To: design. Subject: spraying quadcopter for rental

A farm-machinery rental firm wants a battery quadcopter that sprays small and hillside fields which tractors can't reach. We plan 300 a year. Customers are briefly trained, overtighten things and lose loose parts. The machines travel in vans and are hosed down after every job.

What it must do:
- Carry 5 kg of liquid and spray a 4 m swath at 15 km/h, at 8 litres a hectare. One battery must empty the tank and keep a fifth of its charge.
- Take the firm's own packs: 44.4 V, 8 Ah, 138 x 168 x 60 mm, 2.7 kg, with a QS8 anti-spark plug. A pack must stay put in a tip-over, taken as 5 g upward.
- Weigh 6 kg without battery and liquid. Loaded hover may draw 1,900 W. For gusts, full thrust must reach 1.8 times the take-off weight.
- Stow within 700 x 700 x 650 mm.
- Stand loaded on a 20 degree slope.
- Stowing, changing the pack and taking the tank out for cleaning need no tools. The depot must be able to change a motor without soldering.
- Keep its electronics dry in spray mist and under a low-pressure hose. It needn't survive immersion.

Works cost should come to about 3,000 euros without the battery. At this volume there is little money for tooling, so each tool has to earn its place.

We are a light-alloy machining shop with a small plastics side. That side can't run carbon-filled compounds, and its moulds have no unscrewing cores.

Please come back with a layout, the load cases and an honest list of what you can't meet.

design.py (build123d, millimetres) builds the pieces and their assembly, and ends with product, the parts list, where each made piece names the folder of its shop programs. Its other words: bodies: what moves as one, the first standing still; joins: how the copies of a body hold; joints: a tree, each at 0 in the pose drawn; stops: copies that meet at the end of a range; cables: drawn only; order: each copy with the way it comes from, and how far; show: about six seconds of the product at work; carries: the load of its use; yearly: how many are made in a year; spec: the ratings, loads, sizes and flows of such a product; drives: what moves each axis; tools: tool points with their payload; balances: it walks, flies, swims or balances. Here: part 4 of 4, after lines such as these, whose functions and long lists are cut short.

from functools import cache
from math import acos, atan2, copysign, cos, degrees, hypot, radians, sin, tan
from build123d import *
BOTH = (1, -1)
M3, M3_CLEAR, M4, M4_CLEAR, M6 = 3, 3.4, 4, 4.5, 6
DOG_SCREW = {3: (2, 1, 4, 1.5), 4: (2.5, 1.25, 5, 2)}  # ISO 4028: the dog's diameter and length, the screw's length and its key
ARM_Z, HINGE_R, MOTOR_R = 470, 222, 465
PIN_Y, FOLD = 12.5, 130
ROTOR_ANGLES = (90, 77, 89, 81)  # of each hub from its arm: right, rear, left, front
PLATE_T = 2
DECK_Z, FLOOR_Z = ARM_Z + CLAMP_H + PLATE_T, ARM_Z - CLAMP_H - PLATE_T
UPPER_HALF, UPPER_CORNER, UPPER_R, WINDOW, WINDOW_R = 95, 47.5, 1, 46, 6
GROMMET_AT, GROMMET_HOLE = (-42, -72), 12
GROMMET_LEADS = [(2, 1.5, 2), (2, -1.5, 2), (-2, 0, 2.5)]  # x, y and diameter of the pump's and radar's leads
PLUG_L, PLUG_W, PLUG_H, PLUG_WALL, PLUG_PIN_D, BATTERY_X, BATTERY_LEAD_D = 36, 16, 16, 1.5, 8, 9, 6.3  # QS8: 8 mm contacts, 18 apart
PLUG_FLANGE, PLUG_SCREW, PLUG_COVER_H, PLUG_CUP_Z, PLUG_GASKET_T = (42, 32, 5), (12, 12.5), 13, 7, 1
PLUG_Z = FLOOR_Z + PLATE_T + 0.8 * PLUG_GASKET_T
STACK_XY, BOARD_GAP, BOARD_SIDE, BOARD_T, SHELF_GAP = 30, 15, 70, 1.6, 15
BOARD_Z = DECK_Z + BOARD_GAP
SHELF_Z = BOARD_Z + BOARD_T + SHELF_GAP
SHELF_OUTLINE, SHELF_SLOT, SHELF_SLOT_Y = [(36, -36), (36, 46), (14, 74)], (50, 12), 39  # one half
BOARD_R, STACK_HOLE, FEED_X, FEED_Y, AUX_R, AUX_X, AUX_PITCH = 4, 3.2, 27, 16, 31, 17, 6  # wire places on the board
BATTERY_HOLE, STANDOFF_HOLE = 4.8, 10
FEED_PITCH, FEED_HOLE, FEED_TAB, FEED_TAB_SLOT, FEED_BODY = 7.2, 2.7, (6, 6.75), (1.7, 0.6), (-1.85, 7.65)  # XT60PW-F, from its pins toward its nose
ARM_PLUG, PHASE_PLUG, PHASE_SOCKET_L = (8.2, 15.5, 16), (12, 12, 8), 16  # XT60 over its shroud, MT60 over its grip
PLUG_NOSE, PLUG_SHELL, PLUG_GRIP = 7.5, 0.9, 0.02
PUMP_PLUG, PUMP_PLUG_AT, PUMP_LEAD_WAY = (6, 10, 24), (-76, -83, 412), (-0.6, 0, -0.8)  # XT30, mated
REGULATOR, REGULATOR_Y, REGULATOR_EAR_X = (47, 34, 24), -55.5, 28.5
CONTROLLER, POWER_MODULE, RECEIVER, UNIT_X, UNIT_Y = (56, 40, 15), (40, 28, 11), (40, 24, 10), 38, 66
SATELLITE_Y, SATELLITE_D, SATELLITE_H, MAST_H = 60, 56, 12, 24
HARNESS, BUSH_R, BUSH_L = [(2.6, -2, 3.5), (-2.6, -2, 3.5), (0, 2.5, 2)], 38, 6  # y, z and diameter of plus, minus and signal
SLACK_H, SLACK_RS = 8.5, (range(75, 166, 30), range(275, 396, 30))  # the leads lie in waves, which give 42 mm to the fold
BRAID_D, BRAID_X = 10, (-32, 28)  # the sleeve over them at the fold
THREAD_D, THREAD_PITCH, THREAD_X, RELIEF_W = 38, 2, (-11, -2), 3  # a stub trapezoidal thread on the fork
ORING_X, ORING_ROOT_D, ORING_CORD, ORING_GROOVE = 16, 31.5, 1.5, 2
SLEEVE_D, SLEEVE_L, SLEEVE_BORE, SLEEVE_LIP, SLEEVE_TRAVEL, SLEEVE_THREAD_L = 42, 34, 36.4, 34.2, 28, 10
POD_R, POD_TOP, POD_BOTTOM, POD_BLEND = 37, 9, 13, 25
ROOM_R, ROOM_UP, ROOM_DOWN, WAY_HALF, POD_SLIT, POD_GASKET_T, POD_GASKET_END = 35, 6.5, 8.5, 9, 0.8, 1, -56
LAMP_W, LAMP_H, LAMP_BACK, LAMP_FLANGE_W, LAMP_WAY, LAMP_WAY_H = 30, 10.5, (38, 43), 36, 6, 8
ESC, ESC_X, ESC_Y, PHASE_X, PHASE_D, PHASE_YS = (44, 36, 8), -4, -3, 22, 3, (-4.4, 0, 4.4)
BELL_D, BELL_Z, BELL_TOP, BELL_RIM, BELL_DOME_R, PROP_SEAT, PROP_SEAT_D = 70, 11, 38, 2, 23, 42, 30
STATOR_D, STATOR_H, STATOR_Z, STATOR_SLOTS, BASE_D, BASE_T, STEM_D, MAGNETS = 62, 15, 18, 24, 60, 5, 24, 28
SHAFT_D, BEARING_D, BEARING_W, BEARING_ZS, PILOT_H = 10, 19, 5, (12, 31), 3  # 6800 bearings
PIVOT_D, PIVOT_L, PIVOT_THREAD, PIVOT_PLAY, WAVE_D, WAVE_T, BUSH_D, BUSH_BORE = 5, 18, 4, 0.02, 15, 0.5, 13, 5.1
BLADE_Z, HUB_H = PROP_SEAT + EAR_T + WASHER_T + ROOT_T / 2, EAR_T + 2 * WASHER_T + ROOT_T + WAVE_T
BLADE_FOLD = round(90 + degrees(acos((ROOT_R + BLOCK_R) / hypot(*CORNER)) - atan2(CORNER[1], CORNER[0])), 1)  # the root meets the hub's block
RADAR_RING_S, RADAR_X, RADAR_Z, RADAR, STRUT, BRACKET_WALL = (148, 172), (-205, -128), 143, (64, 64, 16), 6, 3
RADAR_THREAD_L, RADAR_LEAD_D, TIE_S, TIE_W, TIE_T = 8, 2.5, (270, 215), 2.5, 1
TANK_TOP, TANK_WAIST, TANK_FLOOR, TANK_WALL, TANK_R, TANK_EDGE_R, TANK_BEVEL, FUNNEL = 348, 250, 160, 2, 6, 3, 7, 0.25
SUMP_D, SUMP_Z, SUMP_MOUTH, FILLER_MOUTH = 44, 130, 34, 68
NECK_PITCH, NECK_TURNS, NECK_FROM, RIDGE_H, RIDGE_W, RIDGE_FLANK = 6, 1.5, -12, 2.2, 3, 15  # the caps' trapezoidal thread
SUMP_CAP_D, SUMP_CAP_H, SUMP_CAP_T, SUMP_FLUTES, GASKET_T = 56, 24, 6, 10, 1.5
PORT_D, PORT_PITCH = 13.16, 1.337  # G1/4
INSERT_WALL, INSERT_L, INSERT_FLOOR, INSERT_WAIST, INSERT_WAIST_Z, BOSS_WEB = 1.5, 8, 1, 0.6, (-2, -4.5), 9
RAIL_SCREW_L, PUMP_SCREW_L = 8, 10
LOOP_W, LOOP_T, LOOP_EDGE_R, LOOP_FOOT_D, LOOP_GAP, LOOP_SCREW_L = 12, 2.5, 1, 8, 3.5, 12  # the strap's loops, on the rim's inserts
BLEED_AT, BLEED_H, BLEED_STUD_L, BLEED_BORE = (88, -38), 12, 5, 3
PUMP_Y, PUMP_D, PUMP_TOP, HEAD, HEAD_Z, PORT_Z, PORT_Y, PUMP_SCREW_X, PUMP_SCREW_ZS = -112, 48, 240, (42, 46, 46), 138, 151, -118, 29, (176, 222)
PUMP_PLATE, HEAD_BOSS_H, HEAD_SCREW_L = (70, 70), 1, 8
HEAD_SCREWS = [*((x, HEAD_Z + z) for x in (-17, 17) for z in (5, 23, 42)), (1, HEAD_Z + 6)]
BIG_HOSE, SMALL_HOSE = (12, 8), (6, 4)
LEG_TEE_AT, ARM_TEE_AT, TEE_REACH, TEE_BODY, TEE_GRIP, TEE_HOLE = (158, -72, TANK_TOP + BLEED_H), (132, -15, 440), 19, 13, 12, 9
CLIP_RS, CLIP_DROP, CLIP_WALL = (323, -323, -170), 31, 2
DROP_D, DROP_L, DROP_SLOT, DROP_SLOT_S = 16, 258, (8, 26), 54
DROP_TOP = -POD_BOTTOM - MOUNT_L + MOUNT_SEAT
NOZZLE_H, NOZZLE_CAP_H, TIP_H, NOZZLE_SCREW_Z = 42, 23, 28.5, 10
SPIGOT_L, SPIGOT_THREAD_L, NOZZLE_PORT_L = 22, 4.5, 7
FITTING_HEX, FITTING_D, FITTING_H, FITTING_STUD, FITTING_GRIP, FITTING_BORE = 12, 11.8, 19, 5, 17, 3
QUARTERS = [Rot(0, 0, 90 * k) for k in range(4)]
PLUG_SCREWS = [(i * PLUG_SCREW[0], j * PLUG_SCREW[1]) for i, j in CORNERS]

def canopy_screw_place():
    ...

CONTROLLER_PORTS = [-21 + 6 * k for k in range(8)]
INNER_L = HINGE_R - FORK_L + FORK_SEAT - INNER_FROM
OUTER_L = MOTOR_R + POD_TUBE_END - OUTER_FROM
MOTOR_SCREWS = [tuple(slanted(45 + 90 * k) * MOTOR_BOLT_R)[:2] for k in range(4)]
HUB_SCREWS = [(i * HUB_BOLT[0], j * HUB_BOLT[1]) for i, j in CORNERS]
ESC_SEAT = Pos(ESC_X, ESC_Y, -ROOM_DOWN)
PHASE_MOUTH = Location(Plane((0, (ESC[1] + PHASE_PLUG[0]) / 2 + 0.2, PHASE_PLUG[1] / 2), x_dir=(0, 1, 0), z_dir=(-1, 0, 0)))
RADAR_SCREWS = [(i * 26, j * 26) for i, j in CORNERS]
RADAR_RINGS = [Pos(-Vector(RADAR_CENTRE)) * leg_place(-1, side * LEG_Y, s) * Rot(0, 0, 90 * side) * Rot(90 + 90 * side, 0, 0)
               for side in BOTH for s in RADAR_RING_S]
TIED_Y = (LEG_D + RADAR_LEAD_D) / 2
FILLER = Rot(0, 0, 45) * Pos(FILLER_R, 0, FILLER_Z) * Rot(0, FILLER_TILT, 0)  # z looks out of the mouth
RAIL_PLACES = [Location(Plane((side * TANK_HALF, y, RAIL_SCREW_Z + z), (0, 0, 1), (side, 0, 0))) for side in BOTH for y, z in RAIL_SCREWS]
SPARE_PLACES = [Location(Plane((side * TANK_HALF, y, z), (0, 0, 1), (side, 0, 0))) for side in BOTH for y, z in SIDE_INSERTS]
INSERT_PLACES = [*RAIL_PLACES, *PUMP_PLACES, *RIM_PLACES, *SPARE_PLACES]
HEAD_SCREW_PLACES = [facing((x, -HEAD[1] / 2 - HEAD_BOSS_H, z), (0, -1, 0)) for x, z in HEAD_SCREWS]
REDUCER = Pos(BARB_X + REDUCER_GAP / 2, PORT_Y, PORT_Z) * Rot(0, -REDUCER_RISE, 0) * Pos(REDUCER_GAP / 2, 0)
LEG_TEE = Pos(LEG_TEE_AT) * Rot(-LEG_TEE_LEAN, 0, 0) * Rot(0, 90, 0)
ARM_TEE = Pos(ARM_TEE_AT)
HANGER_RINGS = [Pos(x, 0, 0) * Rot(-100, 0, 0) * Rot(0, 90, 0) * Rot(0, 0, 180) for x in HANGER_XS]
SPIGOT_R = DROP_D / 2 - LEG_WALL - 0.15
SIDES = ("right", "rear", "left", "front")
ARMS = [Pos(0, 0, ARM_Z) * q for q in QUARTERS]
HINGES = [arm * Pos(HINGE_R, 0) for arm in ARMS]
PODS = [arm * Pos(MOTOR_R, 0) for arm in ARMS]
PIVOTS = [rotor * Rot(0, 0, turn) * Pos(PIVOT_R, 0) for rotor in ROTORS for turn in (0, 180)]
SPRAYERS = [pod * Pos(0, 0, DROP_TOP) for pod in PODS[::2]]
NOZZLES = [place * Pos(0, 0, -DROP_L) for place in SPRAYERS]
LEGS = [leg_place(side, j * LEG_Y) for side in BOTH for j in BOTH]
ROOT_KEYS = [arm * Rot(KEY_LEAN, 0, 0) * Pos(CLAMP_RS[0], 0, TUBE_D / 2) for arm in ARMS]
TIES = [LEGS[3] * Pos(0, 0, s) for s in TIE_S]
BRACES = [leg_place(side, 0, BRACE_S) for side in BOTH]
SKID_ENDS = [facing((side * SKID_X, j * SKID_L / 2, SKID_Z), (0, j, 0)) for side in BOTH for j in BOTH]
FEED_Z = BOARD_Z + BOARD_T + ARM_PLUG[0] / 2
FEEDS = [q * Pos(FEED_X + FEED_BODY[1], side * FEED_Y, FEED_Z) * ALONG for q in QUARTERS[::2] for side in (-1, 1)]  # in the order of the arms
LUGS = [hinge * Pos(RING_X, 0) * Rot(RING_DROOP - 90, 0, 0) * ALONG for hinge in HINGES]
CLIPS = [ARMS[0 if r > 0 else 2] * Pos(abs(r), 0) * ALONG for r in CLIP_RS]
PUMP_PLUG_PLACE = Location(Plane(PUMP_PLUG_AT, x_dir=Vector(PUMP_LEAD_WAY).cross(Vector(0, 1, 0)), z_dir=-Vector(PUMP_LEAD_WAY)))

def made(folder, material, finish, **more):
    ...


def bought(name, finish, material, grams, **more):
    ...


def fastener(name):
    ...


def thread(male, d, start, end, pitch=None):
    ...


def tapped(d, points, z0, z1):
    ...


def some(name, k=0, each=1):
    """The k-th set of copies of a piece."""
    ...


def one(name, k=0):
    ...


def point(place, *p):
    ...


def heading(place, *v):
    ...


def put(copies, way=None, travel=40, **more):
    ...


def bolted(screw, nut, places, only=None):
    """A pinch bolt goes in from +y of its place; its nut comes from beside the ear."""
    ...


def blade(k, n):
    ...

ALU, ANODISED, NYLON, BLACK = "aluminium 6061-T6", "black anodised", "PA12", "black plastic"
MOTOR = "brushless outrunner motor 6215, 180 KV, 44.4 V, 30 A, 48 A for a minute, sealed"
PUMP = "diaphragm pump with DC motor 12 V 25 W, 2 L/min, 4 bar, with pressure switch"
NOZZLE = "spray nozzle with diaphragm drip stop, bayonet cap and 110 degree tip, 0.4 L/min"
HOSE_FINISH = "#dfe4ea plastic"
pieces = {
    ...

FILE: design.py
    "Drop mount": made("drop_mount", ALU, ANODISED),
    "Drop tube": made("drop_tube", ALU, ANODISED),
    **{name: bought(f"carbon fibre tube 30 x 28, {length} long", "#333236 plastic", "carbon fibre", 26)
       for name, length in (("Inner tube", INNER_L), ("Outer tube", OUTER_L))},
    **{name: bought("stainless blind rivet 3.2 x 8, dome, closed end, grip 3 to 5", "stainless steel", "stainless steel 304", 0.7, set=True)
       for name in ("Fork rivet", "Tongue rivet", "Pod rivet")},
    "Warning label": bought("self-adhesive vinyl warning triangle", "#f2e20c plastic", "PVC", 0.1),
    "Grip strip": bought("hook tape 40 wide, with a pressure-sensitive adhesive for polyethylene", "black rubber", "PA6", 3),
    "Battery strap": bought("hook-and-loop cinch strap 25 x 375 of polyester webbing, with a sewn eye, 500 N", "#dcdde0 plastic", "fabric", 12),
    "Motor base": bought(MOTOR, ANODISED, "aluminium 7075", 40, threads=tapped(M4, MOTOR_SCREWS, POD_TOP, POD_TOP + BASE_T)),
    "Motor stator": bought(MOTOR, "copper", "copper on silicon steel", 175),
    "Motor bearing": bought(MOTOR, "steel", "bearing steel", 5),
    "Motor bell": bought(MOTOR, ANODISED, "aluminium and steel", 115, threads=tapped(M3, HUB_SCREWS, PROP_SEAT, BEARING_ZS[1] + BEARING_W + 1)),
    "Speed controller": bought("field-oriented speed controller 12S 60 A, potted, with MT60 socket and lamp output", BLACK, "epoxy", 45),
    "Lamp": bought("LED orientation lamp 12 V 2 W, potted", "#f4ecd8 plastic", "PC", 3),
    "Flight controller": bought("flight controller 5 V 3 W with gyros, accelerometers and barometer", "dark grey paint", "aluminium", 55),
    "Satellite unit": bought("GNSS receiver and compass 5 V 0.5 W on its mast", BLACK, "ABS", 40),
    "Power module": bought("power module 60 V to 5 V 3 A, fused, with voltage sensing", "dark grey paint", "aluminium", 25),
    "Receiver": bought("2.4 GHz radio receiver 5 V, serial output", BLACK, "ABS", 12),
    "Pump regulator": bought("pump regulator 15-60 V to 12 V 6 A, fused, servo input", BLACK, "epoxy", 72),
    "Radar": bought("height radar 24 GHz 5 V 1.5 W, IP67", "#2b2f36 plastic", "PC", 90, threads=tapped(M3, RADAR_SCREWS, 0, -RADAR_THREAD_L)),
    "Battery socket": bought("flanged anti-spark battery socket QS8, 60 V, 110 A, 180 A peak, with terminal cover and brass M3 inserts", BLACK, "PA6", 30,
                             threads=tapped(M3, PLUG_SCREWS, 0, PLUG_FLANGE[2])),
    "Pump": bought(PUMP, BLACK, "PP and steel", 227,
                   threads=[thread(False, M3, point(place, 0, 0, 0), point(place, 0, 0, -HEAD_SCREW_L - 1)) for place in HEAD_SCREW_PLACES]),
    "Pump head screw": bought(PUMP, "stainless steel", "stainless steel 304", 0.7, threads=[thread(True, M3, (0, 0, 0), (0, 0, -HEAD_SCREW_L))]),
    "Pump rotor": bought(PUMP, "copper", "copper on silicon steel", 90),
    "Outlet elbow": bought("push-in elbow G1/4 with sealing ring, 12 mm tube, 10 bar", BLACK, "acetal", 18,
                           threads=[thread(True, PORT_D, (0, 0, 0), (0, 0, SUMP_CAP_T), PORT_PITCH)]),
    "Reducer": bought("push-in straight union, 12 to 6 mm tube, 10 bar", BLACK, "acetal", 13),
    "Hose tee": bought("push-in tee, 6 mm tube, 10 bar", BLACK, "acetal", 8),
    "Bleed valve": bought("air bleed valve with knob, M6 stud with sealing ring, 6 mm push-in, 10 bar", BLACK, "acetal", 9,
                          threads=[thread(True, M6, (0, 0, 0), (0, 0, -BLEED_STUD_L))]),
    "Hose clamp": bought("spring hose clamp 12 mm", "brass", "spring steel", 1.7),
    **{f"{name.title()} hose": bought(f"polyurethane hose {size[0]} x {size[1]}", HOSE_FINISH, "TPU", grams, tube=size[0], flexible=True)
       for name, size, grams in (("suction", BIG_HOSE, 18), ("outlet", BIG_HOSE, 2.4), ("riser", SMALL_HOSE, 4.6),
                                 ("feed", SMALL_HOSE, 2.1), ("bleed", SMALL_HOSE, 1.5))},
    "Nozzle body": bought(NOZZLE, BLACK, "PA6", 28, threads=[thread(False, M3, *((SPIGOT_R - x, 0, NOZZLE_SCREW_Z) for x in (0, SPIGOT_THREAD_L - 0.15))),
                                                             *tapped(M6, [(0, 0)], SPIGOT_L, SPIGOT_L - NOZZLE_PORT_L)]),
    "Nozzle fitting": bought("push-in fitting M6 with sealing ring, 6 mm tube, straight, 10 bar", "nickel", "brass", 11,
                             threads=[thread(True, M6, (0, 0, 0), (0, 0, -FITTING_STUD))]),
    "Nozzle cap": bought(NOZZLE, "#0f9c6b plastic", "PA6", 7),
    "Spray tip": bought(NOZZLE, "#f07820 plastic", "acetal", 1.5),
    "Strainer": bought("filler strainer basket 67 mm, 50 mesh", "white plastic", "PP", 10),  # mesh covers its windows
    "Outlet filter": bought("thimble filter 20 mm, 80 mesh", "white plastic", "PP", 2),  # mesh covers its windows
    "Vent": bought("umbrella vent valve for a 3 mm hole", "black rubber", "silicone", 0.2),
    "Tank insert": bought("hexagon closed-end mould-in insert M4 for rotomoulding, 7 x 8", "brass", "brass", 1.8,
                          threads=tapped(M4, [(0, 0)], 0, INSERT_FLOOR - INSERT_L)),
    "Port insert": bought("hexagon mould-in insert M6 for rotomoulding, 9 x 8, tapped through", "brass", "brass", 2.4,
                          threads=tapped(M6, [(0, 0)], 0, -INSERT_L)),
    "Lock pin": bought("ring-pull ball catch pin, 5 mm by 20 grip, stainless", "stainless steel", "stainless steel 304", 6.4),
    "Pin lanyard": bought("nylon cord 1.5, in a loop 136 long with a crimped sleeve", BLACK, "PA6", 0.3, flexible=True),
    **{name: bought(f"set screw with dog point ISO 4028 M{d} x {DOG_SCREW[d][2]}, A2", "stainless steel", "stainless steel 304", grams,
                    threads=[thread(True, d, (0, 0, 0), (0, 0, DOG_SCREW[d][2] - DOG_SCREW[d][1]))])
       for name, d, grams in (("Root key screw", M3, 0.15), ("Brace key screw", M4, 0.3))},
    **{name: bought(f"flanged button head screw ISO 7380-2 M4 x {length}, A2", "stainless steel", "stainless steel 304", grams,
                    threads=[thread(True, M4, (0, 0, 0), (0, 0, -length))])
       for name, length, grams in (("Rail screw", RAIL_SCREW_L, 1.4), ("Pump screw", PUMP_SCREW_L, 1.6), ("Loop screw", LOOP_SCREW_L, 1.8))},
    "Skid plug": bought("finned tube end plug for tube dia. 18 x 1", "#3c3c40 plastic", "LDPE", 0.8, flexible=True),
    "Grommet": bought("split rubber grommet for a 12 mm hole in a 2 mm panel, for three leads", "black rubber", "rubber EPDM", 1.2, flexible=True),
    "Deck seal": bought("EPDM sponge edge seal for a 2 mm panel, 650 long", "black foam", "foam", 9),
    "Well seal": bought("closed-cell EPDM sponge strip 14 x 10, 40 long", "black foam", "foam", 0.9),
    "Breather": bought("self-adhesive ePTFE breather vent 12 mm, IP67", "white plastic", "PET", 0.05),
    "Edge guard": bought("rubber edge grommet strip for a 2 mm panel, 174 long", "black rubber", "rubber EPDM", 1.4, flexible=True),
    "Cable clamp": bought("split rubber cable clamp bush for a 28 mm bore, three leads", "black rubber", "rubber EPDM", 4),
    "Phase grommet": bought("split rubber lead-through 14 x 16 for three 3 mm leads", "black rubber", "rubber EPDM", 1),
    "Slot grommet": bought("rubber edge grommet for a slot 8 x 26 in a 1 mm wall", "black rubber", "rubber EPDM", 0.3),
    "Cable tie": bought("cable tie 2.5 x 100, nylon, 80 N", BLACK, "PA6", 0.3, flexible=True),
    "Arm socket": bought("XT60PW-F right-angle board socket, 60 A", "#f0a818 plastic", "brass contacts in nylon", 3.8),
    "Arm plug": bought("XT60-M cable plug, 60 A", "#f0a818 plastic", "brass contacts in nylon", 3.2),
    "Phase plug": bought("MT60 three-pole cable plug, 60 A", "#f0a818 plastic", "brass contacts in nylon", 4.4),
    "Pump plug": bought("XT30 in-line socket with its plug, 30 A", BLACK, "PA6", 2),  # drawn mated as one piece
    "Board standoff": bought("aluminium board pillar, 15 long, tapped M3 through", ANODISED, ALU, 0.85, threads=tapped(M3, [(0, 0)], 0, BOARD_GAP)),
    "Shelf standoff": bought("aluminium board pillar, 15 long, M3 stud and M3 hole", ANODISED, ALU, 1,
                             threads=[thread(True, M3, (0, 0, 0), (0, 0, -6)), *tapped(M3, [(0, 0)], SHELF_GAP, SHELF_GAP - STANDOFF_HOLE)]),
    "Pivot screw": bought("low-head shoulder screw 5 x 18, M4, 12.9", "blackened steel", "alloy steel 12.9", 4,
                          threads=[thread(True, M4, (0, 0, 0), (0, 0, -PIVOT_THREAD))]),
    "Hinge pin": bought("stainless spring pin ISO 8752 4 x 20, slotted, A2", "stainless steel", "stainless spring steel 301", 1.2),
    "Sleeve ring": {"bought": f"ORING {ORING_ROOT_D}x{ORING_CORD}"},
    "Blade washer": bought("plastic washer M5, 5.3 x 15 x 1.2, wide, nylon", "#5a6a80 plastic", "PA6", 0.21),
    "Wave spring": bought("single-wave spring washer 15 x 5.3 x 0.25, 1.6 free, 40 N at 0.5", "stainless steel",
                          "stainless spring steel 301", 0.3),  # its crown lies on the nylon washer; drawn flat
    # Every screw that has no lock nut and goes into metal is set with medium thread locker
    **{name: fastener(code) for code, names in {
        "ISO4762 M3x16": ["Clamp bolt"], "ISO4762 M3x8": ["Socket pinch screw", "Socket top screw", "Pod bolt", "Brace screw", "Mount screw", "Hub screw",
                                                           "Hub cap screw"],
        "ISO4762 M3x12": ["Lug screw", "Tee pinch screw", "Bracket screw", "Hanger screw", "Clip screw"],
        "ISO10511 M3": ["Regulator nut", "Lug nut", "Tee nut", "Bracket nut", "Hanger nut", "Clip nut"],
        "ISO7380 M3x5": ["Nozzle screw"],
        "ISO7380 M3x8": ["Clamp top screw", "Clamp bottom screw", "Socket bottom screw", "Post screw", "Canopy screw", "Shelf screw", "Regulator screw",
                         "Battery socket screw", "Standoff screw"],
        "ISO7380 M3x12": ["Radar screw"],
        "ISO7380 M3x16": ["Nose screw"], "ISO7380 M4x6": ["Blanking screw"], "ISO7380 M4x8": ["Motor screw"],
        "TAPPING 2.9x9.5": ["Skid screw"], "TAPPING 2.9x19": ["Hose tee screw"]}.items() for name in names},
}

Z, DOWNWARD = (0, 0, 1), (0, 0, -1)
SLEEVE_TURN = SLEEVE_TRAVEL / THREAD_PITCH * 360
bodies, joints, stops, drives, stowed = {"frame": []}, [], [], [], {}
HOSE_ENDS = {"Suction": ("Outlet elbow-1", "Pump-1"), "Outlet": ("Pump-1", "Reducer-1"), "Riser": ("Reducer-1", "Hose tee-1"),
             "Feed": ("Hose tee-1", "Hose tee-2"), "Bleed": ("Hose tee-1", "Bleed valve-1")}
joins = [["Edge guard-1", "Upper plate-1", "snap"], ["Deck seal-1", "Upper plate-1", "snap"], ["Grommet-1", "Upper plate-1", "snap"],
         ["Breather-1", "Upper plate-1", "glue"],
         ["Flight controller-1", "Shelf-1", "glue"], ["Satellite unit-1", "Shelf-1", "glue"],  # pads of double-sided foam tape
         ["Power module-1", "Upper plate-1", "glue"], ["Receiver-1", "Upper plate-1", "glue"],  # the same tape
         ["Tee hanger-1", "Inner tube-1", "clamp"], ["Hose clip-1", "Outer tube-1", "clamp"],
         ["Hose clip-2", "Outer tube-3", "clamp"], ["Hose clip-3", "Inner tube-3", "clamp"],
         ["Radar bracket-1", "Leg-3", "clamp"], ["Radar bracket-1", "Leg-4", "clamp"],
         ["Outlet filter-1", "Sump cap-1", "rests"], ["Strainer-1", "Tank-1", "rests"],
         ["Filler gasket-1", "Filler cap-1", "press"], ["Sump gasket-1", "Sump cap-1", "press"],
         *([copy, "Tank-1", "glue"] for copy in some("Grip strip", 0, 2)),
         *(["Battery strap-1", copy, "tie"] for copy in some("Strap loop", 0, 2)),  # it goes right round each bar
         # The fittings hold their hoses by collets and O-rings, the pump by barbs
         *([f"{hose} hose-1", fitting, "press"] for hose, fittings in HOSE_ENDS.items() for fitting in fittings),
         ["Hose clamp-1", "Outlet hose-1", "clamp"], ["Hose clamp-2", "Suction hose-1", "clamp"]]
for k in range(2):
    joins += [[one("Lock pin", k), one("Brace", k), "snap"], [one("Drop tube", k), one("Drop mount", k), "glue"],
              [one("Pin lanyard", k), one("Brace", k), "tie"],
              [one("Slot grommet", k), one("Drop tube", k), "snap"], [one("Cable tie", k), "Leg-4", "clamp"]]

PLUG_HEEL = (ESC_SEAT * PHASE_MOUTH * Pos(0, PHASE_PLUG[1] / 2, PHASE_PLUG[2])).position  # the lower edge of the motor plug's back
arm_steps = []

for k, side in enumerate(SIDES):
    arm, hinge, pod = ARMS[k], HINGES[k], PODS[k]
    outward, inward, sprays = heading(arm, 1, 0, 0), heading(arm, -1, 0, 0), k % 2 == 0
    inner, outer, fork, tongue, sleeve, top, base = (one(name, k) for name in ("Inner tube", "Outer tube", "Hinge fork", "Hinge tongue",
                                                                               "Lock sleeve", "Pod top", "Pod base"))
    motor = [one("Motor base", k), one("Motor stator", k), *some("Motor bearing", k, 2)]
    sprayer = [one(name, k // 2) for name in ("Drop mount", "Drop tube", "Nozzle body", "Nozzle fitting", "Nozzle cap", "Spray tip",
                                              "Slot grommet", "Nozzle screw", "Hose clip", "Clip screw", "Clip nut")]
    sprayer += some("Mount screw", k // 2, 2)
    bodies[f"{side} arm"] = [outer, tongue, top, base, *motor,
                             *(one(name, k) for name in ("Sleeve ring", "Tongue rivet", "Warning label", "Pod rivet",
                                                         "Pod gasket", "Phase grommet", "Phase plug", "Speed controller", "Lamp")),
                             *some("Pod bolt", k, 4), *some("Nose screw", k, 2), *some("Motor screw", k, 4), *sprayer * sprays]
    bodies[f"{side} sleeve"] = [sleeve]
    bodies[f"{side} rotor"] = [*(one(name, k) for name in ("Motor bell", "Hub", "Hub cap")), *some("Hub screw", k, 4), *some("Hub cap screw", k, 2),
                               *some("Pivot screw", k, 2), *some("Blade washer", k, 4), *some("Wave spring", k, 2)]
    stowed[side] = {f"{side} rotor": 90 - ROTOR_ANGLES[k], f"{side} blade 1": 90, f"{side} blade 2": -90}
    joints += [
        # The sleeve locks the arm open; the spring pin holds it anywhere else
        {"name": f"{side} fold", "type": "hinge", "on": "frame", "moves": f"{side} arm", "at": point(hinge, 0, PIN_Y, 0), "axis": Z, "range": [0, FOLD],
         "after": {f"{side} sleeve": SLEEVE_TURN, **stowed[side]}, "holds_by": [one("Hinge pin", k), tongue]},
        # It leaves the fork's thread after five turns and slides the rest of the way
        {"name": f"{side} sleeve", "type": "screw", "on": f"{side} arm", "moves": f"{side} sleeve",
         "at": point(hinge, 0, 0, 0), "axis": outward, "pitch": THREAD_PITCH,
         "range": [0, SLEEVE_TURN], "holds_by": [one("Sleeve ring", k), sleeve]},
        {"name": f"{side} rotor", "type": "hinge", "on": f"{side} arm", "moves": f"{side} rotor", "at": point(pod, 0, 0, PROP_SEAT), "axis": Z}]
    stops += [*({"joint": f"{side} fold", "at": angle, "between": [tongue, fork]} for angle in (0, FOLD)),
              {"joint": f"{side} sleeve", "at": 0, "between": [sleeve, tongue]},
              {"joint": f"{side} sleeve", "at": SLEEVE_TURN, "between": [sleeve, one("Tongue rivet", k)]}]
    # 0.053 N m an ampere. Hover at 14.5 kg takes 1.1 N m at 3,400 rpm; 2.3 N m gives 4,900 rpm and 74 N, twice the rotor's share of the weight.
    drives.append({"joint": f"{side} rotor", "by": [one("Motor stator", k), one("Motor bell", k)],
                   "rated": 1.5, "peak": 2.3, "speed": 5500 * 6, "brake": False})
    for n in range(2):
        name = f"{side} blade {n + 1}"
        bodies[name] = [blade(k, n), one("Blade bush", 2 * k + n)]
        joins.append([one("Blade bush", 2 * k + n), blade(k, n), "overmould"])
        joints.append({"name": name, "type": "hinge", "on": f"{side} rotor", "moves": name,
                       "at": point(PIVOTS[2 * k + n], 0, 0, BLADE_Z), "axis": Z, "range": [-BLADE_FOLD, BLADE_FOLD],
                       "holds_by": [one("Blade washer", 4 * k + 2 * n + 1), blade(k, n)]})
        stops += [{"joint": name, "at": way * BLADE_FOLD, "between": [blade(k, n), one("Hub", k)]} for way in BOTH]
    joins += [[inner, fork, "glue"], [outer, tongue, "glue"], [one("Hinge pin", k), fork, "press"],
              [one("Fork rivet", k), inner, "stake"], [one("Tongue rivet", k), outer, "stake"], [one("Pod rivet", k), outer, "stake"],
              [one("Lug ring", k), fork, "clamp"], [one("Warning label", k), outer, "glue"],
              [one("Cable clamp", k), inner, "press"], [one("Phase grommet", k), top, "press"], [one("Arm socket", k), "Distribution board-1", "solder"],
              [one("Arm plug", k), one("Arm socket", k), "press"], [one("Phase plug", k), one("Speed controller", k), "press"],
              [top, outer, "clamp"], [base, outer, "clamp"],
              [one("Speed controller", k), base, "glue"], [one("Lamp", k), base, "glue"],  # bedded in heat-conducting potting compound
              *([copy, inner, "clamp"] for copy in [*some("Root clamp", k, 2), one("Key cap", k), one("Root cap", k)]),
              [one("Leg socket", k), one("Leg", k), "clamp"], [one("Skid tee", k), one("Leg", k), "clamp"], [one("Brace", k // 2), one("Leg", k), "clamp"],
              [one("Cushion", k), one("Skid", k // 2), "press"], [one("Skid plug", k), one("Skid", k // 2), "press"]]
    inner_clips = {0: [put("Tee hanger-1", inward, 130), *bolted("Hanger screw", "Hanger nut", HANGER_RINGS)],
                   2: [put("Hose clip-3", inward, 160), *bolted("Clip screw", "Clip nut", CLIPS, 2)]}.get(k, [])
    outer_clips = [put(one("Hose clip", k // 2), outward, 120), *bolted("Clip screw", "Clip nut", CLIPS, k // 2)] * sprays
    arm_steps += [
        *({"group": f"{side} blade {n + 1}", "steps": [put(one("Blade bush", 2 * k + n)), put(blade(k, n), Z)]} for n in range(2)),
        # Its blades are paired by weight to 0.1 g, and it is balanced before it goes onto its motor
        {"group": f"{side} propeller", "steps": [
            put(one("Hub", k)), put(some("Blade washer", k, 4)[::2], Z), *(put(f"@{side} blade {n + 1}", Z) for n in range(2)),
            put(some("Blade washer", k, 4)[1::2], Z), put(some("Wave spring", k, 2), Z), put(one("Hub cap", k), Z),
            put(some("Pivot screw", k, 2) + some("Hub cap screw", k, 2), Z)]},
        # The motor comes with its plug, which goes nose first through the slot ahead of it
        {"group": f"{side} motor", "steps": [
            put(top), put(one("Phase plug", k), turn={"at": point(pod, *PLUG_HEEL), "axis": heading(pod, 0, 1, 0), "angle": 90},
                          path=[point(QUARTERS[k], PHASE_X - PLUG_HEEL.X - PHASE_PLUG[1] / 2, -PLUG_HEEL.Y, 0), [0, 0, 45]]),
            put([*motor, one("Motor bell", k)], Z, 50), put(some("Motor screw", k, 4), DOWNWARD, 20), put(one("Phase grommet", k), DOWNWARD, 20)]},
        {"group": f"{side} pod base", "steps": [
            put(base), put(one("Lamp", k), Z, 20), put(one("Speed controller", k), Z, 20), put(one("Pod gasket", k), Z, 20)]},
        # The arm is built in a jig that holds the motor level. Each rivet's hole is drilled on through the tube, and the rivet is set wet in epoxy;
        # the dog's hole is drilled through a bush in the key cap
        {"group": f"{side} arm", "steps": [
            put(fork), put(one("Lug ring", k), inward), *bolted("Lug screw", "Lug nut", LUGS, k),
            put(inner, inward), put(one("Fork rivet", k), Z, 15),
            *inner_clips,
            put(tongue, outward), put(one("Hinge pin", k), Z), put(one("Sleeve ring", k), outward, 60),
            put(sleeve, outward, 80, lead=THREAD_PITCH, at=point(hinge, 0, 0, 0)), put(outer, outward, 60), put(one("Tongue rivet", k), Z, 15),
            *outer_clips, put(one("Warning label", k), Z, 20), put(f"@{side} motor", Z), put(one("Pod rivet", k), Z, 15),
            put(f"@{side} pod base", path=[[(PLUG_NOSE + 0.5) * c for c in outward], [0, 0, -40]]),  # its socket goes onto the motor's plug
            put(some("Pod bolt", k, 4), Z, 20), put(some("Nose screw", k, 2), DOWNWARD),
            put(one("Cable clamp", k), inward),  # once the leads, with their plugs, are drawn through
            put([one("Key cap", k), one("Root cap", k)], Z), put(one("Root key screw", k), heading(ROOT_KEYS[k], 0, 0, 1), 15),
            put(some("Root clamp", k, 2), DOWNWARD), put(some("Clamp bolt", k, 4), DOWNWARD)]}]
FILLER_WAY = heading(FILLER, 0, 0, 1)
bodies |= {"pump rotor": ["Pump rotor-1"], "filler cap": ["Filler cap-1", "Filler gasket-1", "Vent-1"]}
joints.append({"name": "filler cap", "type": "screw", "on": "frame", "moves": "filler cap", "at": point(FILLER, 0, 0, 0),
               "axis": FILLER_WAY, "pitch": NECK_PITCH, "range": [0, 4 * 360],
               "comes_out": True, "holds_by": ["Filler gasket-1", "Tank-1"]})
joints.append({"name": "pump", "type": "hinge", "on": "frame", "moves": "pump rotor", "at": [0, PUMP_Y, PUMP_TOP - 20], "axis": Z})
drives.append({"joint": "pump", "by": ["Pump-1", "Pump rotor-1"], "rated": 0.06, "peak": 0.15, "speed": 3000 * 6, "brake": False})


def axial(name, places, travel=20, local=(0, 0, 1)):
    """Each copy of a piece goes in along its own axis."""
    return [put(one(name, n), heading(place, *local), travel) for n, place in enumerate(places)]


leg_steps = []
for k, brace in enumerate(BRACES):
    down = heading(brace, 0, 0, -1)
    leg_steps += [put(some("Leg", k, 2), down, 50), put(one("Brace", k), down, 340),
                  *([put("Radar bracket-1", down, 200)] if k else []), put(some("Skid tee", k, 2), down, 50),
                  put(one("Skid", k), (0, 1, 0), 340), put(some("Skid screw", k, 2), heading(brace, 1, 0, 0), 20),
                  put(some("Brace key screw", k, 2), heading(brace, -1, 0, 0), 20), put(some("Brace screw", k, 2), heading(brace, 1, 0, 0), 20)]
order = [
    *arm_steps,
    {"group": "deck", "steps": [put("Upper plate-1"), put(["Grommet-1", "Edge guard-1", "Breather-1"], Z, 15), put("Deck seal-1", in_place="opened"),
                                put(some("Canopy post", 0, 4), DOWNWARD), put(some("Post screw", 0, 4), Z, 20),
                                put(some("Board standoff", 0, 4), Z), put(some("Standoff screw", 0, 4), DOWNWARD, 20),
                                put("Pump regulator-1", Z), put(some("Regulator screw", 0, 2), Z),
                                put(some("Regulator nut", 0, 2), DOWNWARD, 20)]},
    {"group": "filler cap", "steps": [put("Filler cap-1"), put(["Vent-1", "Filler gasket-1"], heading(FILLER, 0, 0, -1))]},
    *({"group": f"nozzle {k + 1}", "steps": [put([one(name, k) for name in ("Nozzle body", "Nozzle cap", "Spray tip")]), put(one("Nozzle fitting", k), Z, 20)]}
      for k in range(2)),
    {"group": "board", "steps": [put("Distribution board-1"), put(some("Arm socket", 0, 4), Z, 20)]},
    {"group": "sump cap", "steps": [put("Sump cap-1"), put("Outlet elbow-1", DOWNWARD, 20), put(["Sump gasket-1", "Outlet filter-1"], Z)]},
    {"group": "tank", "steps": [
        put(["Tank-1", *some("Tank insert", 0, len(INSERT_PLACES)), "Port insert-1"]),  # it leaves the mould with its inserts shut in
        # A gauge with the braces' slots and pins holds both rails while their screws are tightened
        *axial("Tank rail", QUARTERS[::2], 20, (1, 0, 0)), *axial("Rail screw", RAIL_PLACES), *axial("Blanking screw", SPARE_PLACES),
        put([*some("Grip strip", 0, 2), "Bleed valve-1"], Z), put("Strainer-1", FILLER_WAY, 50),
        # The strap's eye goes over the left loop before that is screwed down
        put(some("Strap loop", 0, 2), Z), put("Battery strap-1", in_place="threaded"), put(some("Loop screw", 0, 4), Z),
        put("@filler cap", FILLER_WAY, 24, lead=NECK_PITCH, at=point(FILLER, 0, 0, 0)),
        put("@sump cap", DOWNWARD, 30, lead=NECK_PITCH, at=[0, 0, SUMP_Z]),
        put("Pump plate-1", (0, -1, 0), 100), put(["Pump-1", "Pump rotor-1", *some("Pump head screw", 0, len(HEAD_SCREWS))], (0, -1, 0), 100),
        put(some("Pump screw", 0, 4), (0, -1, 0), 100),
        put("Suction hose-1", in_place="threaded"), put("Outlet hose-1", (1, 0, 0), 20),
        put(some("Hose clamp", 0, 2), in_place="opened"), put("Reducer-1", heading(REDUCER, 1, 0, 0), 20)]},
    put("Lower plate-1"), put(some("Leg socket", 0, 4), Z, 80), put(some("Socket bottom screw", 0, 8), DOWNWARD, 20),
    *(put(f"@{side} arm", Z, 120) for side in SIDES), put(some("Clamp bottom screw", 0, 16), DOWNWARD, 20),
    put(some("Well seal", 0, 4), Z, 50), put("@deck", Z, 60),
    put(some("Socket top screw", 0, 12) + some("Clamp top screw", 0, 16), Z),
    *leg_steps, *axial("Socket pinch screw", LEGS, 20, (0, 1, 0)), *bolted("Tee pinch screw", "Tee nut", LEGS),
    *bolted("Bracket screw", "Bracket nut", RADAR_RINGS),
    *axial("Skid plug", SKID_ENDS), *axial("Cushion", SKID_ENDS, 160), put("Radar-1", DOWNWARD), put(some("Radar screw", 0, 4), Z, 20),
    # The battery's leads are soldered to socket and board on the bench; the socket goes down through the window ahead of the board
    put("Socket gasket-1", Z, 80), put("Battery socket-1", Z, 80), put(some("Battery socket screw", 0, 4), DOWNWARD, 20),
    put("@board", Z), put(["Power module-1", "Receiver-1"], Z), put(some("Shelf standoff", 0, 4), Z), *axial("Arm plug", FEEDS),
    put("Shelf-1", Z), put(some("Shelf screw", 0, 4), Z, 20),
    put(["Flight controller-1", "Satellite unit-1"], Z), put("@tank", (0, 1, 0), 400), *axial("Lock pin", BRACES, 40, (1, 0, 0)),
    put(some("Pin lanyard", 0, 2), in_place="threaded"),
    put("Hose tee-2", (0, -1, 0), 20), put(some("Hose tee screw", 0, 2), (0, -1, 0), 25),
    put(["Riser hose-1"], in_place="threaded"), put("Hose tee-1", heading(LEG_TEE, -1, 0, 0), 20),
    put(["Feed hose-1", "Bleed hose-1"], in_place="threaded"), put("Pump plug-1", (0, -1, 0)), put(some("Cable tie", 0, 2), in_place="tied"),
    put(some("Drop mount", 0, 2), DOWNWARD), put(some("Mount screw", 0, 4), DOWNWARD, 20), put(some("Drop tube", 0, 2), DOWNWARD, 50),
    *axial("Slot grommet", SPRAYERS, 20, (-1, 0, 0)),
    *(put(f"@nozzle {k + 1}", DOWNWARD, 50) for k in range(2)), *axial("Nozzle screw", NOZZLES, 20, (1, 0, 0)),
    put("Canopy-1", Z, 110), *axial("Canopy screw", [q * Rot(0, 0, 45) * canopy_screw_place() for q in QUARTERS]),
    *(put(f"@{side} propeller", Z) for side in SIDES), put(some("Hub screw", 0, 16), Z),
]


def lead(d, finish, points, start, end, place=Pos(), body=lambda p: "frame"):
    """A cable through points, which leaves the first along start and reaches the last along end."""
    ps = [Vector(p) for p in points]
    ways = [start, *((b - a).normalized() + (c - b).normalized() for a, b, c in zip(ps, ps[1:], ps[2:])), end]
    return {"d": d, "finish": finish, "through": [[body(p), point(place, *p), heading(place, *way)] for p, way in zip(ps, ways)]}


# Supply rails
# 44.4 V, 43 A in loaded hover, 130 A peak, on a board for 160 A and a socket for 110 A, 180 A peak.
#   The 12-cell 8 Ah pack, which is not fitted, lies on the grip strips in the tank's seat, and the battery strap holds it down;
#   it must bring its own management board, with balancing, thermistor and short-circuit cut-off. It plugs into the battery socket, from which
#   two 8 AWG leads go to the distribution board, which is coated against spray. Board, plugs and avionics lie in a bay that the deck seal, the well seals,
#   the socket's gasket, the grommet and the arms' cable bushes shut.
#   There is no switch: the radio disarms the drives, and pulling the plug cuts them.
#   Each speed controller: two 14 AWG leads from its arm plug (33 A peak), a signal lead from the flight controller, three 16 AWG phases by a plug
#   to its motor (44 A peak) and two leads to its lamp.
# 12 V, 2.1 A: the pump regulator, fed through a 3 A fuse on the board and commanded by the flight controller; two leads through the grommet
#   and the pump plug to the pump.
# 5 V, 1.5 A: the power module, fed through a 2 A fuse on the board, to the flight controller, whose multi-core leads feed and read the receiver,
#   the satellite unit and the radar.
RED, DARK, GREY, X, Y = "red rubber", "black rubber", "grey rubber", (1, 0, 0), (0, 1, 0)
PORT_LEVEL, AT_THE_FOLD = SHELF_Z + PLATE_T + 10, (BRAID_X[0], -14, 14, BRAID_X[1])
cables = []


def from_controller(n):
    """From a rear port of the flight controller down through the shelf."""
    x, y = CONTROLLER_PORTS[n], CONTROLLER[1] / 2
    return [(x, y - 3, PORT_LEVEL), (x, y + 9, PORT_LEVEL), (x, SHELF_SLOT_Y, SHELF_Z + 1)]


for k, side in enumerate(SIDES):
    arm, pod = ARMS[k], PODS[k]

    def carrier(p, name=f"{side} arm"):
        return name if max(abs(p.X), abs(p.Y)) > HINGE_R else "frame"

    def on_pod(p, name=f"{side} arm"):
        return name

    def down_the_arm(y, z):
        inner, outer = ([(r, y, z + way * SLACK_H * (-1) ** n) for n, r in enumerate(rs)] for rs, way in zip(SLACK_RS, BOTH))  # they dip under the rivets
        return [point(arm, *p) for p in [(BUSH_R - 12, y, z), (BUSH_R + BUSH_L + 2, y, z), *inner, *((HINGE_R + x, y, z) for x in AT_THE_FOLD),
                                         *outer, (MOTOR_R - 45, y, z), (MOTOR_R + ESC_X - ESC[0] / 2, y, min(z, -3))]]

    # From its plug each pair loops under the board, and down through the window into its arm
    half, plug_y, low = QUARTERS[k // 2 * 2], (-FEED_Y, FEED_Y)[k % 2], DECK_Z + 3.8
    for way, finish, (y, z, d) in zip(BOTH, (RED, DARK), HARNESS):
        back, pin_y, under_y = FEED_X + FEED_BODY[1] + ARM_PLUG[2], plug_y + way * FEED_PITCH / 2, 0.4 * plug_y + way * 2
        well = [(14, 9 + way * 2, 489), (4 - way * 2, 15, 476)] if k % 2 else [(14.5, under_y / 2 + y / 2, 482)]
        loop = [(back, pin_y, FEED_Z), (back + 11, (pin_y + under_y) / 2, (FEED_Z + low) / 2), (back, under_y, low), (WINDOW / 2 + 2, under_y, low), *well]
        cables.append(lead(d, finish, [*(point(half, *p) for p in loop), *down_the_arm(y, z)], heading(half, *X), heading(arm, *X), body=carrier))
        cables.append(lead(1.5, finish, [(ESC[0] / 2 + ESC_X, way * 1.2, -4), (LAMP_BACK[0], way * 1.2, -4)], X, X, pod, on_pod))
    start = from_controller((5, 2, 1, 4)[k])
    well = ([(11, 14, 493), (17, 4, 479)], [(-7, 16, 492), (-3, 14, 479)], [(-15, 16, 493), (-17, 4, 479)], [(0, 0, 494), (0, -15, 480)])[k]
    cables.append(lead(2, GREY, [*start, (start[0][0], SHELF_SLOT_Y + 1, BOARD_Z), (start[0][0], SHELF_SLOT_Y - 10, DECK_Z + 6),
                                 *well, *down_the_arm(*HARNESS[2][:2])], Y, heading(arm, *X), body=carrier))
    # A braided polyester sleeve takes the three leads over the knuckle, and is stiff enough to push them back into the bores
    cables.append(lead(BRAID_D, "black plastic", [(HINGE_R + x, 0, -0.6) for x in AT_THE_FOLD], X, X, arm, carrier))
    # The motor's leads lie in a loop over the speed controller, so that the pod opens 60 mm before the plug is pulled
    px, py, pz = point(ESC_SEAT * PHASE_MOUTH, 0, 0, PHASE_PLUG[2])
    cables += [lead(PHASE_D, DARK, [(px, py - 0.7 * y, pz + 2 - 0.8 * abs(y)), (px - 12 + y, py / 2, 1.5), (px, y, 1.5), (PHASE_X - 8, y, 1.3),
                                    (PHASE_X, y, ROOM_UP), (PHASE_X, y, STATOR_Z - 3)], (-1, 0, 0), Z, pod, on_pod) for y in PHASE_YS]
    if k % 2 == 0:  # the polyurethane hoses 6 x 4 to the nozzles bend at the folds and are drawn as cables
        tee = Vector(ARM_TEE_AT) - Vector(0, 0, ARM_Z)
        first = ([tee + Vector(7, 0, 0), tee + Vector(24, 0, 0), (192, -8, -57), (245, 0, -55)] if k == 0 else
                 [(7 - tee.X, -tee.Y, tee.Z), (24 - tee.X, -tee.Y, tee.Z), (0, 15, -35), (120, 3, -34),
                  (160, 0, -CLIP_DROP), (180, 0, -CLIP_DROP), (240, -24, -26), (285, -8, -30)])
        drop = [(CLIP_RS[0] - 10, 0, -CLIP_DROP), (CLIP_RS[0] + 10, 0, -CLIP_DROP), (398, 0, -34), (436, 0, -53), (MOTOR_R - 8, 0, DROP_TOP - DROP_SLOT_S),
                (MOTOR_R, 0, DROP_TOP - DROP_SLOT_S - 32), (MOTOR_R, 0, DROP_TOP - DROP_L + 60),
                (MOTOR_R, 0, DROP_TOP - DROP_L + SPIGOT_L + FITTING_H - FITTING_GRIP)]
        cables.append(lead(SMALL_HOSE[0], HOSE_FINISH, [*first, *drop], X, DOWNWARD, arm, carrier))

GX, GY = GROMMET_AT
REGULATOR_X = -REGULATOR[0] / 2
THROUGH_DECK = [[(GX + x, GY + y, DECK_Z + z) for z in (6, 2, -4, -8)] for x, y, _ in GROMMET_LEADS]
TO_PUMP = [point(PUMP_PLUG_PLACE, 0, 0, -PUMP_PLUG[2]), (-118, -92, 355), (-119, -96, 262), (-80, -110, 205), (-PUMP_D / 2 + 0.5, PUMP_Y, 202)]
for way, finish, through in zip(BOTH, (RED, DARK), THROUGH_DECK):
    cables += [
        lead(BATTERY_LEAD_D, finish, [(way * BATTERY_X, 0, z) for z in (PLUG_Z + PLUG_CUP_Z, BOARD_Z)], Z, Z),
        lead(1.8, finish, [(x - way * AUX_PITCH / 2, y, BOARD_Z - z) for x, y, z in (
            (AUX_X, AUX_R, 0), (AUX_X + 2, AUX_R + 7, 7), (AUX_X + 9, UNIT_Y - POWER_MODULE[1] / 2, 9))], DOWNWARD, Y),
        lead(1.8, finish, [(way * AUX_PITCH / 2, y, BOARD_Z - z) for y, z in ((-AUX_R, 0), (REGULATOR_Y + REGULATOR[1] / 2, 7))], DOWNWARD, (0, -1, 0)),
        lead(2, finish, [(REGULATOR_X, -64 + way * 1.1, DECK_Z + 16), *through, *((x, y + way * 1.1, z) for x, y, z in ((-58, -80, 440), PUMP_PLUG_AT))],
             (-1, 0, 0), PUMP_LEAD_WAY),
        lead(2, finish, [(x, y + way * 1.1, z) for x, y, z in TO_PUMP], PUMP_LEAD_WAY, X)]
cables += [
    lead(2.5, DARK, [*from_controller(7), (14, 48, BOARD_Z + 2), (8, 61, DECK_Z + 8), (UNIT_X - POWER_MODULE[0] / 2 + 2, UNIT_Y, DECK_Z + 6)], Y, X),
    lead(2, GREY, [*from_controller(6), (7, 48, BOARD_Z + 2), (-5, 63, DECK_Z + 7), (RECEIVER[0] / 2 - UNIT_X - 3, UNIT_Y, DECK_Z + 5)], Y, (-1, 0, 0)),
    lead(2.5, DARK, [*from_controller(3)[:2], (CONTROLLER_PORTS[3], 40, SHELF_Z + PLATE_T + MAST_H)], Y, Z),
    lead(2, GREY, [(3 - CONTROLLER[0] / 2, 0, PORT_LEVEL), (-40, -2, PORT_LEVEL - 1), (-47, -18, SHELF_Z),
                   (-42, -42, DECK_Z + 19), (REGULATOR_X, -48, DECK_Z + 16)], (-1, 0, 0), X),
    lead(RADAR_LEAD_D, DARK, [*from_controller(0), (-34, 42, SHELF_Z - 9), (-68, 26, DECK_Z + 14), (-69, -20, DECK_Z + 9), (-45, -55, DECK_Z + 11),
                              *THROUGH_DECK[2], (-84, -66, 420), (-135, -61, 316),
                              *(point(tie, 0, TIED_Y, s) for tie in TIES for s in (8, -8)), (-193, -60, 165), (-180, -48, RADAR_Z - 8),
                              (-175, -RADAR[1] / 2, RADAR_Z - 8)], Y, Y)]

SPIN = {f"{side} rotor": 1800 * (1 if k % 2 else -1) + 90 - ROTOR_ANGLES[k] for k, side in enumerate(SIDES)}
product = {
    "name": "Agricultural spraying quadcopter",
    "yearly": 300,
    "pieces": pieces,
    "bodies": bodies,
    "joins": joins,
    "joints": joints,
    "stops": stops,
    "drives": drives,
    "tools": [{"on": "Tank-1", "at": [0, 0, TANK_WAIST], "payload_kg": 5}],
    "balances": True,
    "cables": cables,
    "order": order,
    "carries": [{"on": ["Tank-1"], "newtons": 103}],  # a 2.7 kg battery, and the tank filled past its 5 litre mark to the brim, 7.8 kg
    "show": [{"light": True, "seconds": 0.3}, {"move": {**SPIN, "pump": 2160}, "seconds": 3.2, "steady": True},
             {"move": {f"{side} sleeve": SLEEVE_TURN for side in SIDES} | {name: value for side in SIDES
                                                                           for name, value in stowed[side].items() if "blade" in name}, "seconds": 1.2},
             {"move": {f"{side} fold": FOLD for side in SIDES}, "seconds": 1.6}],
    "spec": {"grams": 6000, "volts": 44.4, "watts": 1900,
             # The two hoses from the arm's tee to the nozzles' fittings are among the cables
             "flows": [{"of": "water", "bar": 3, "in": [0, 0, SUMP_Z + 40], "out": point(ARM_TEE, 0, 0, 0), "bore": 3},
                       *({"of": "water", "bar": 3, "in": point(nozzle, 0, 0, SPIGOT_L), "out": point(nozzle, 0, 0, 1.8 - NOZZLE_H - TIP_H), "bore": 1}
                         for nozzle in NOZZLES)]},
}
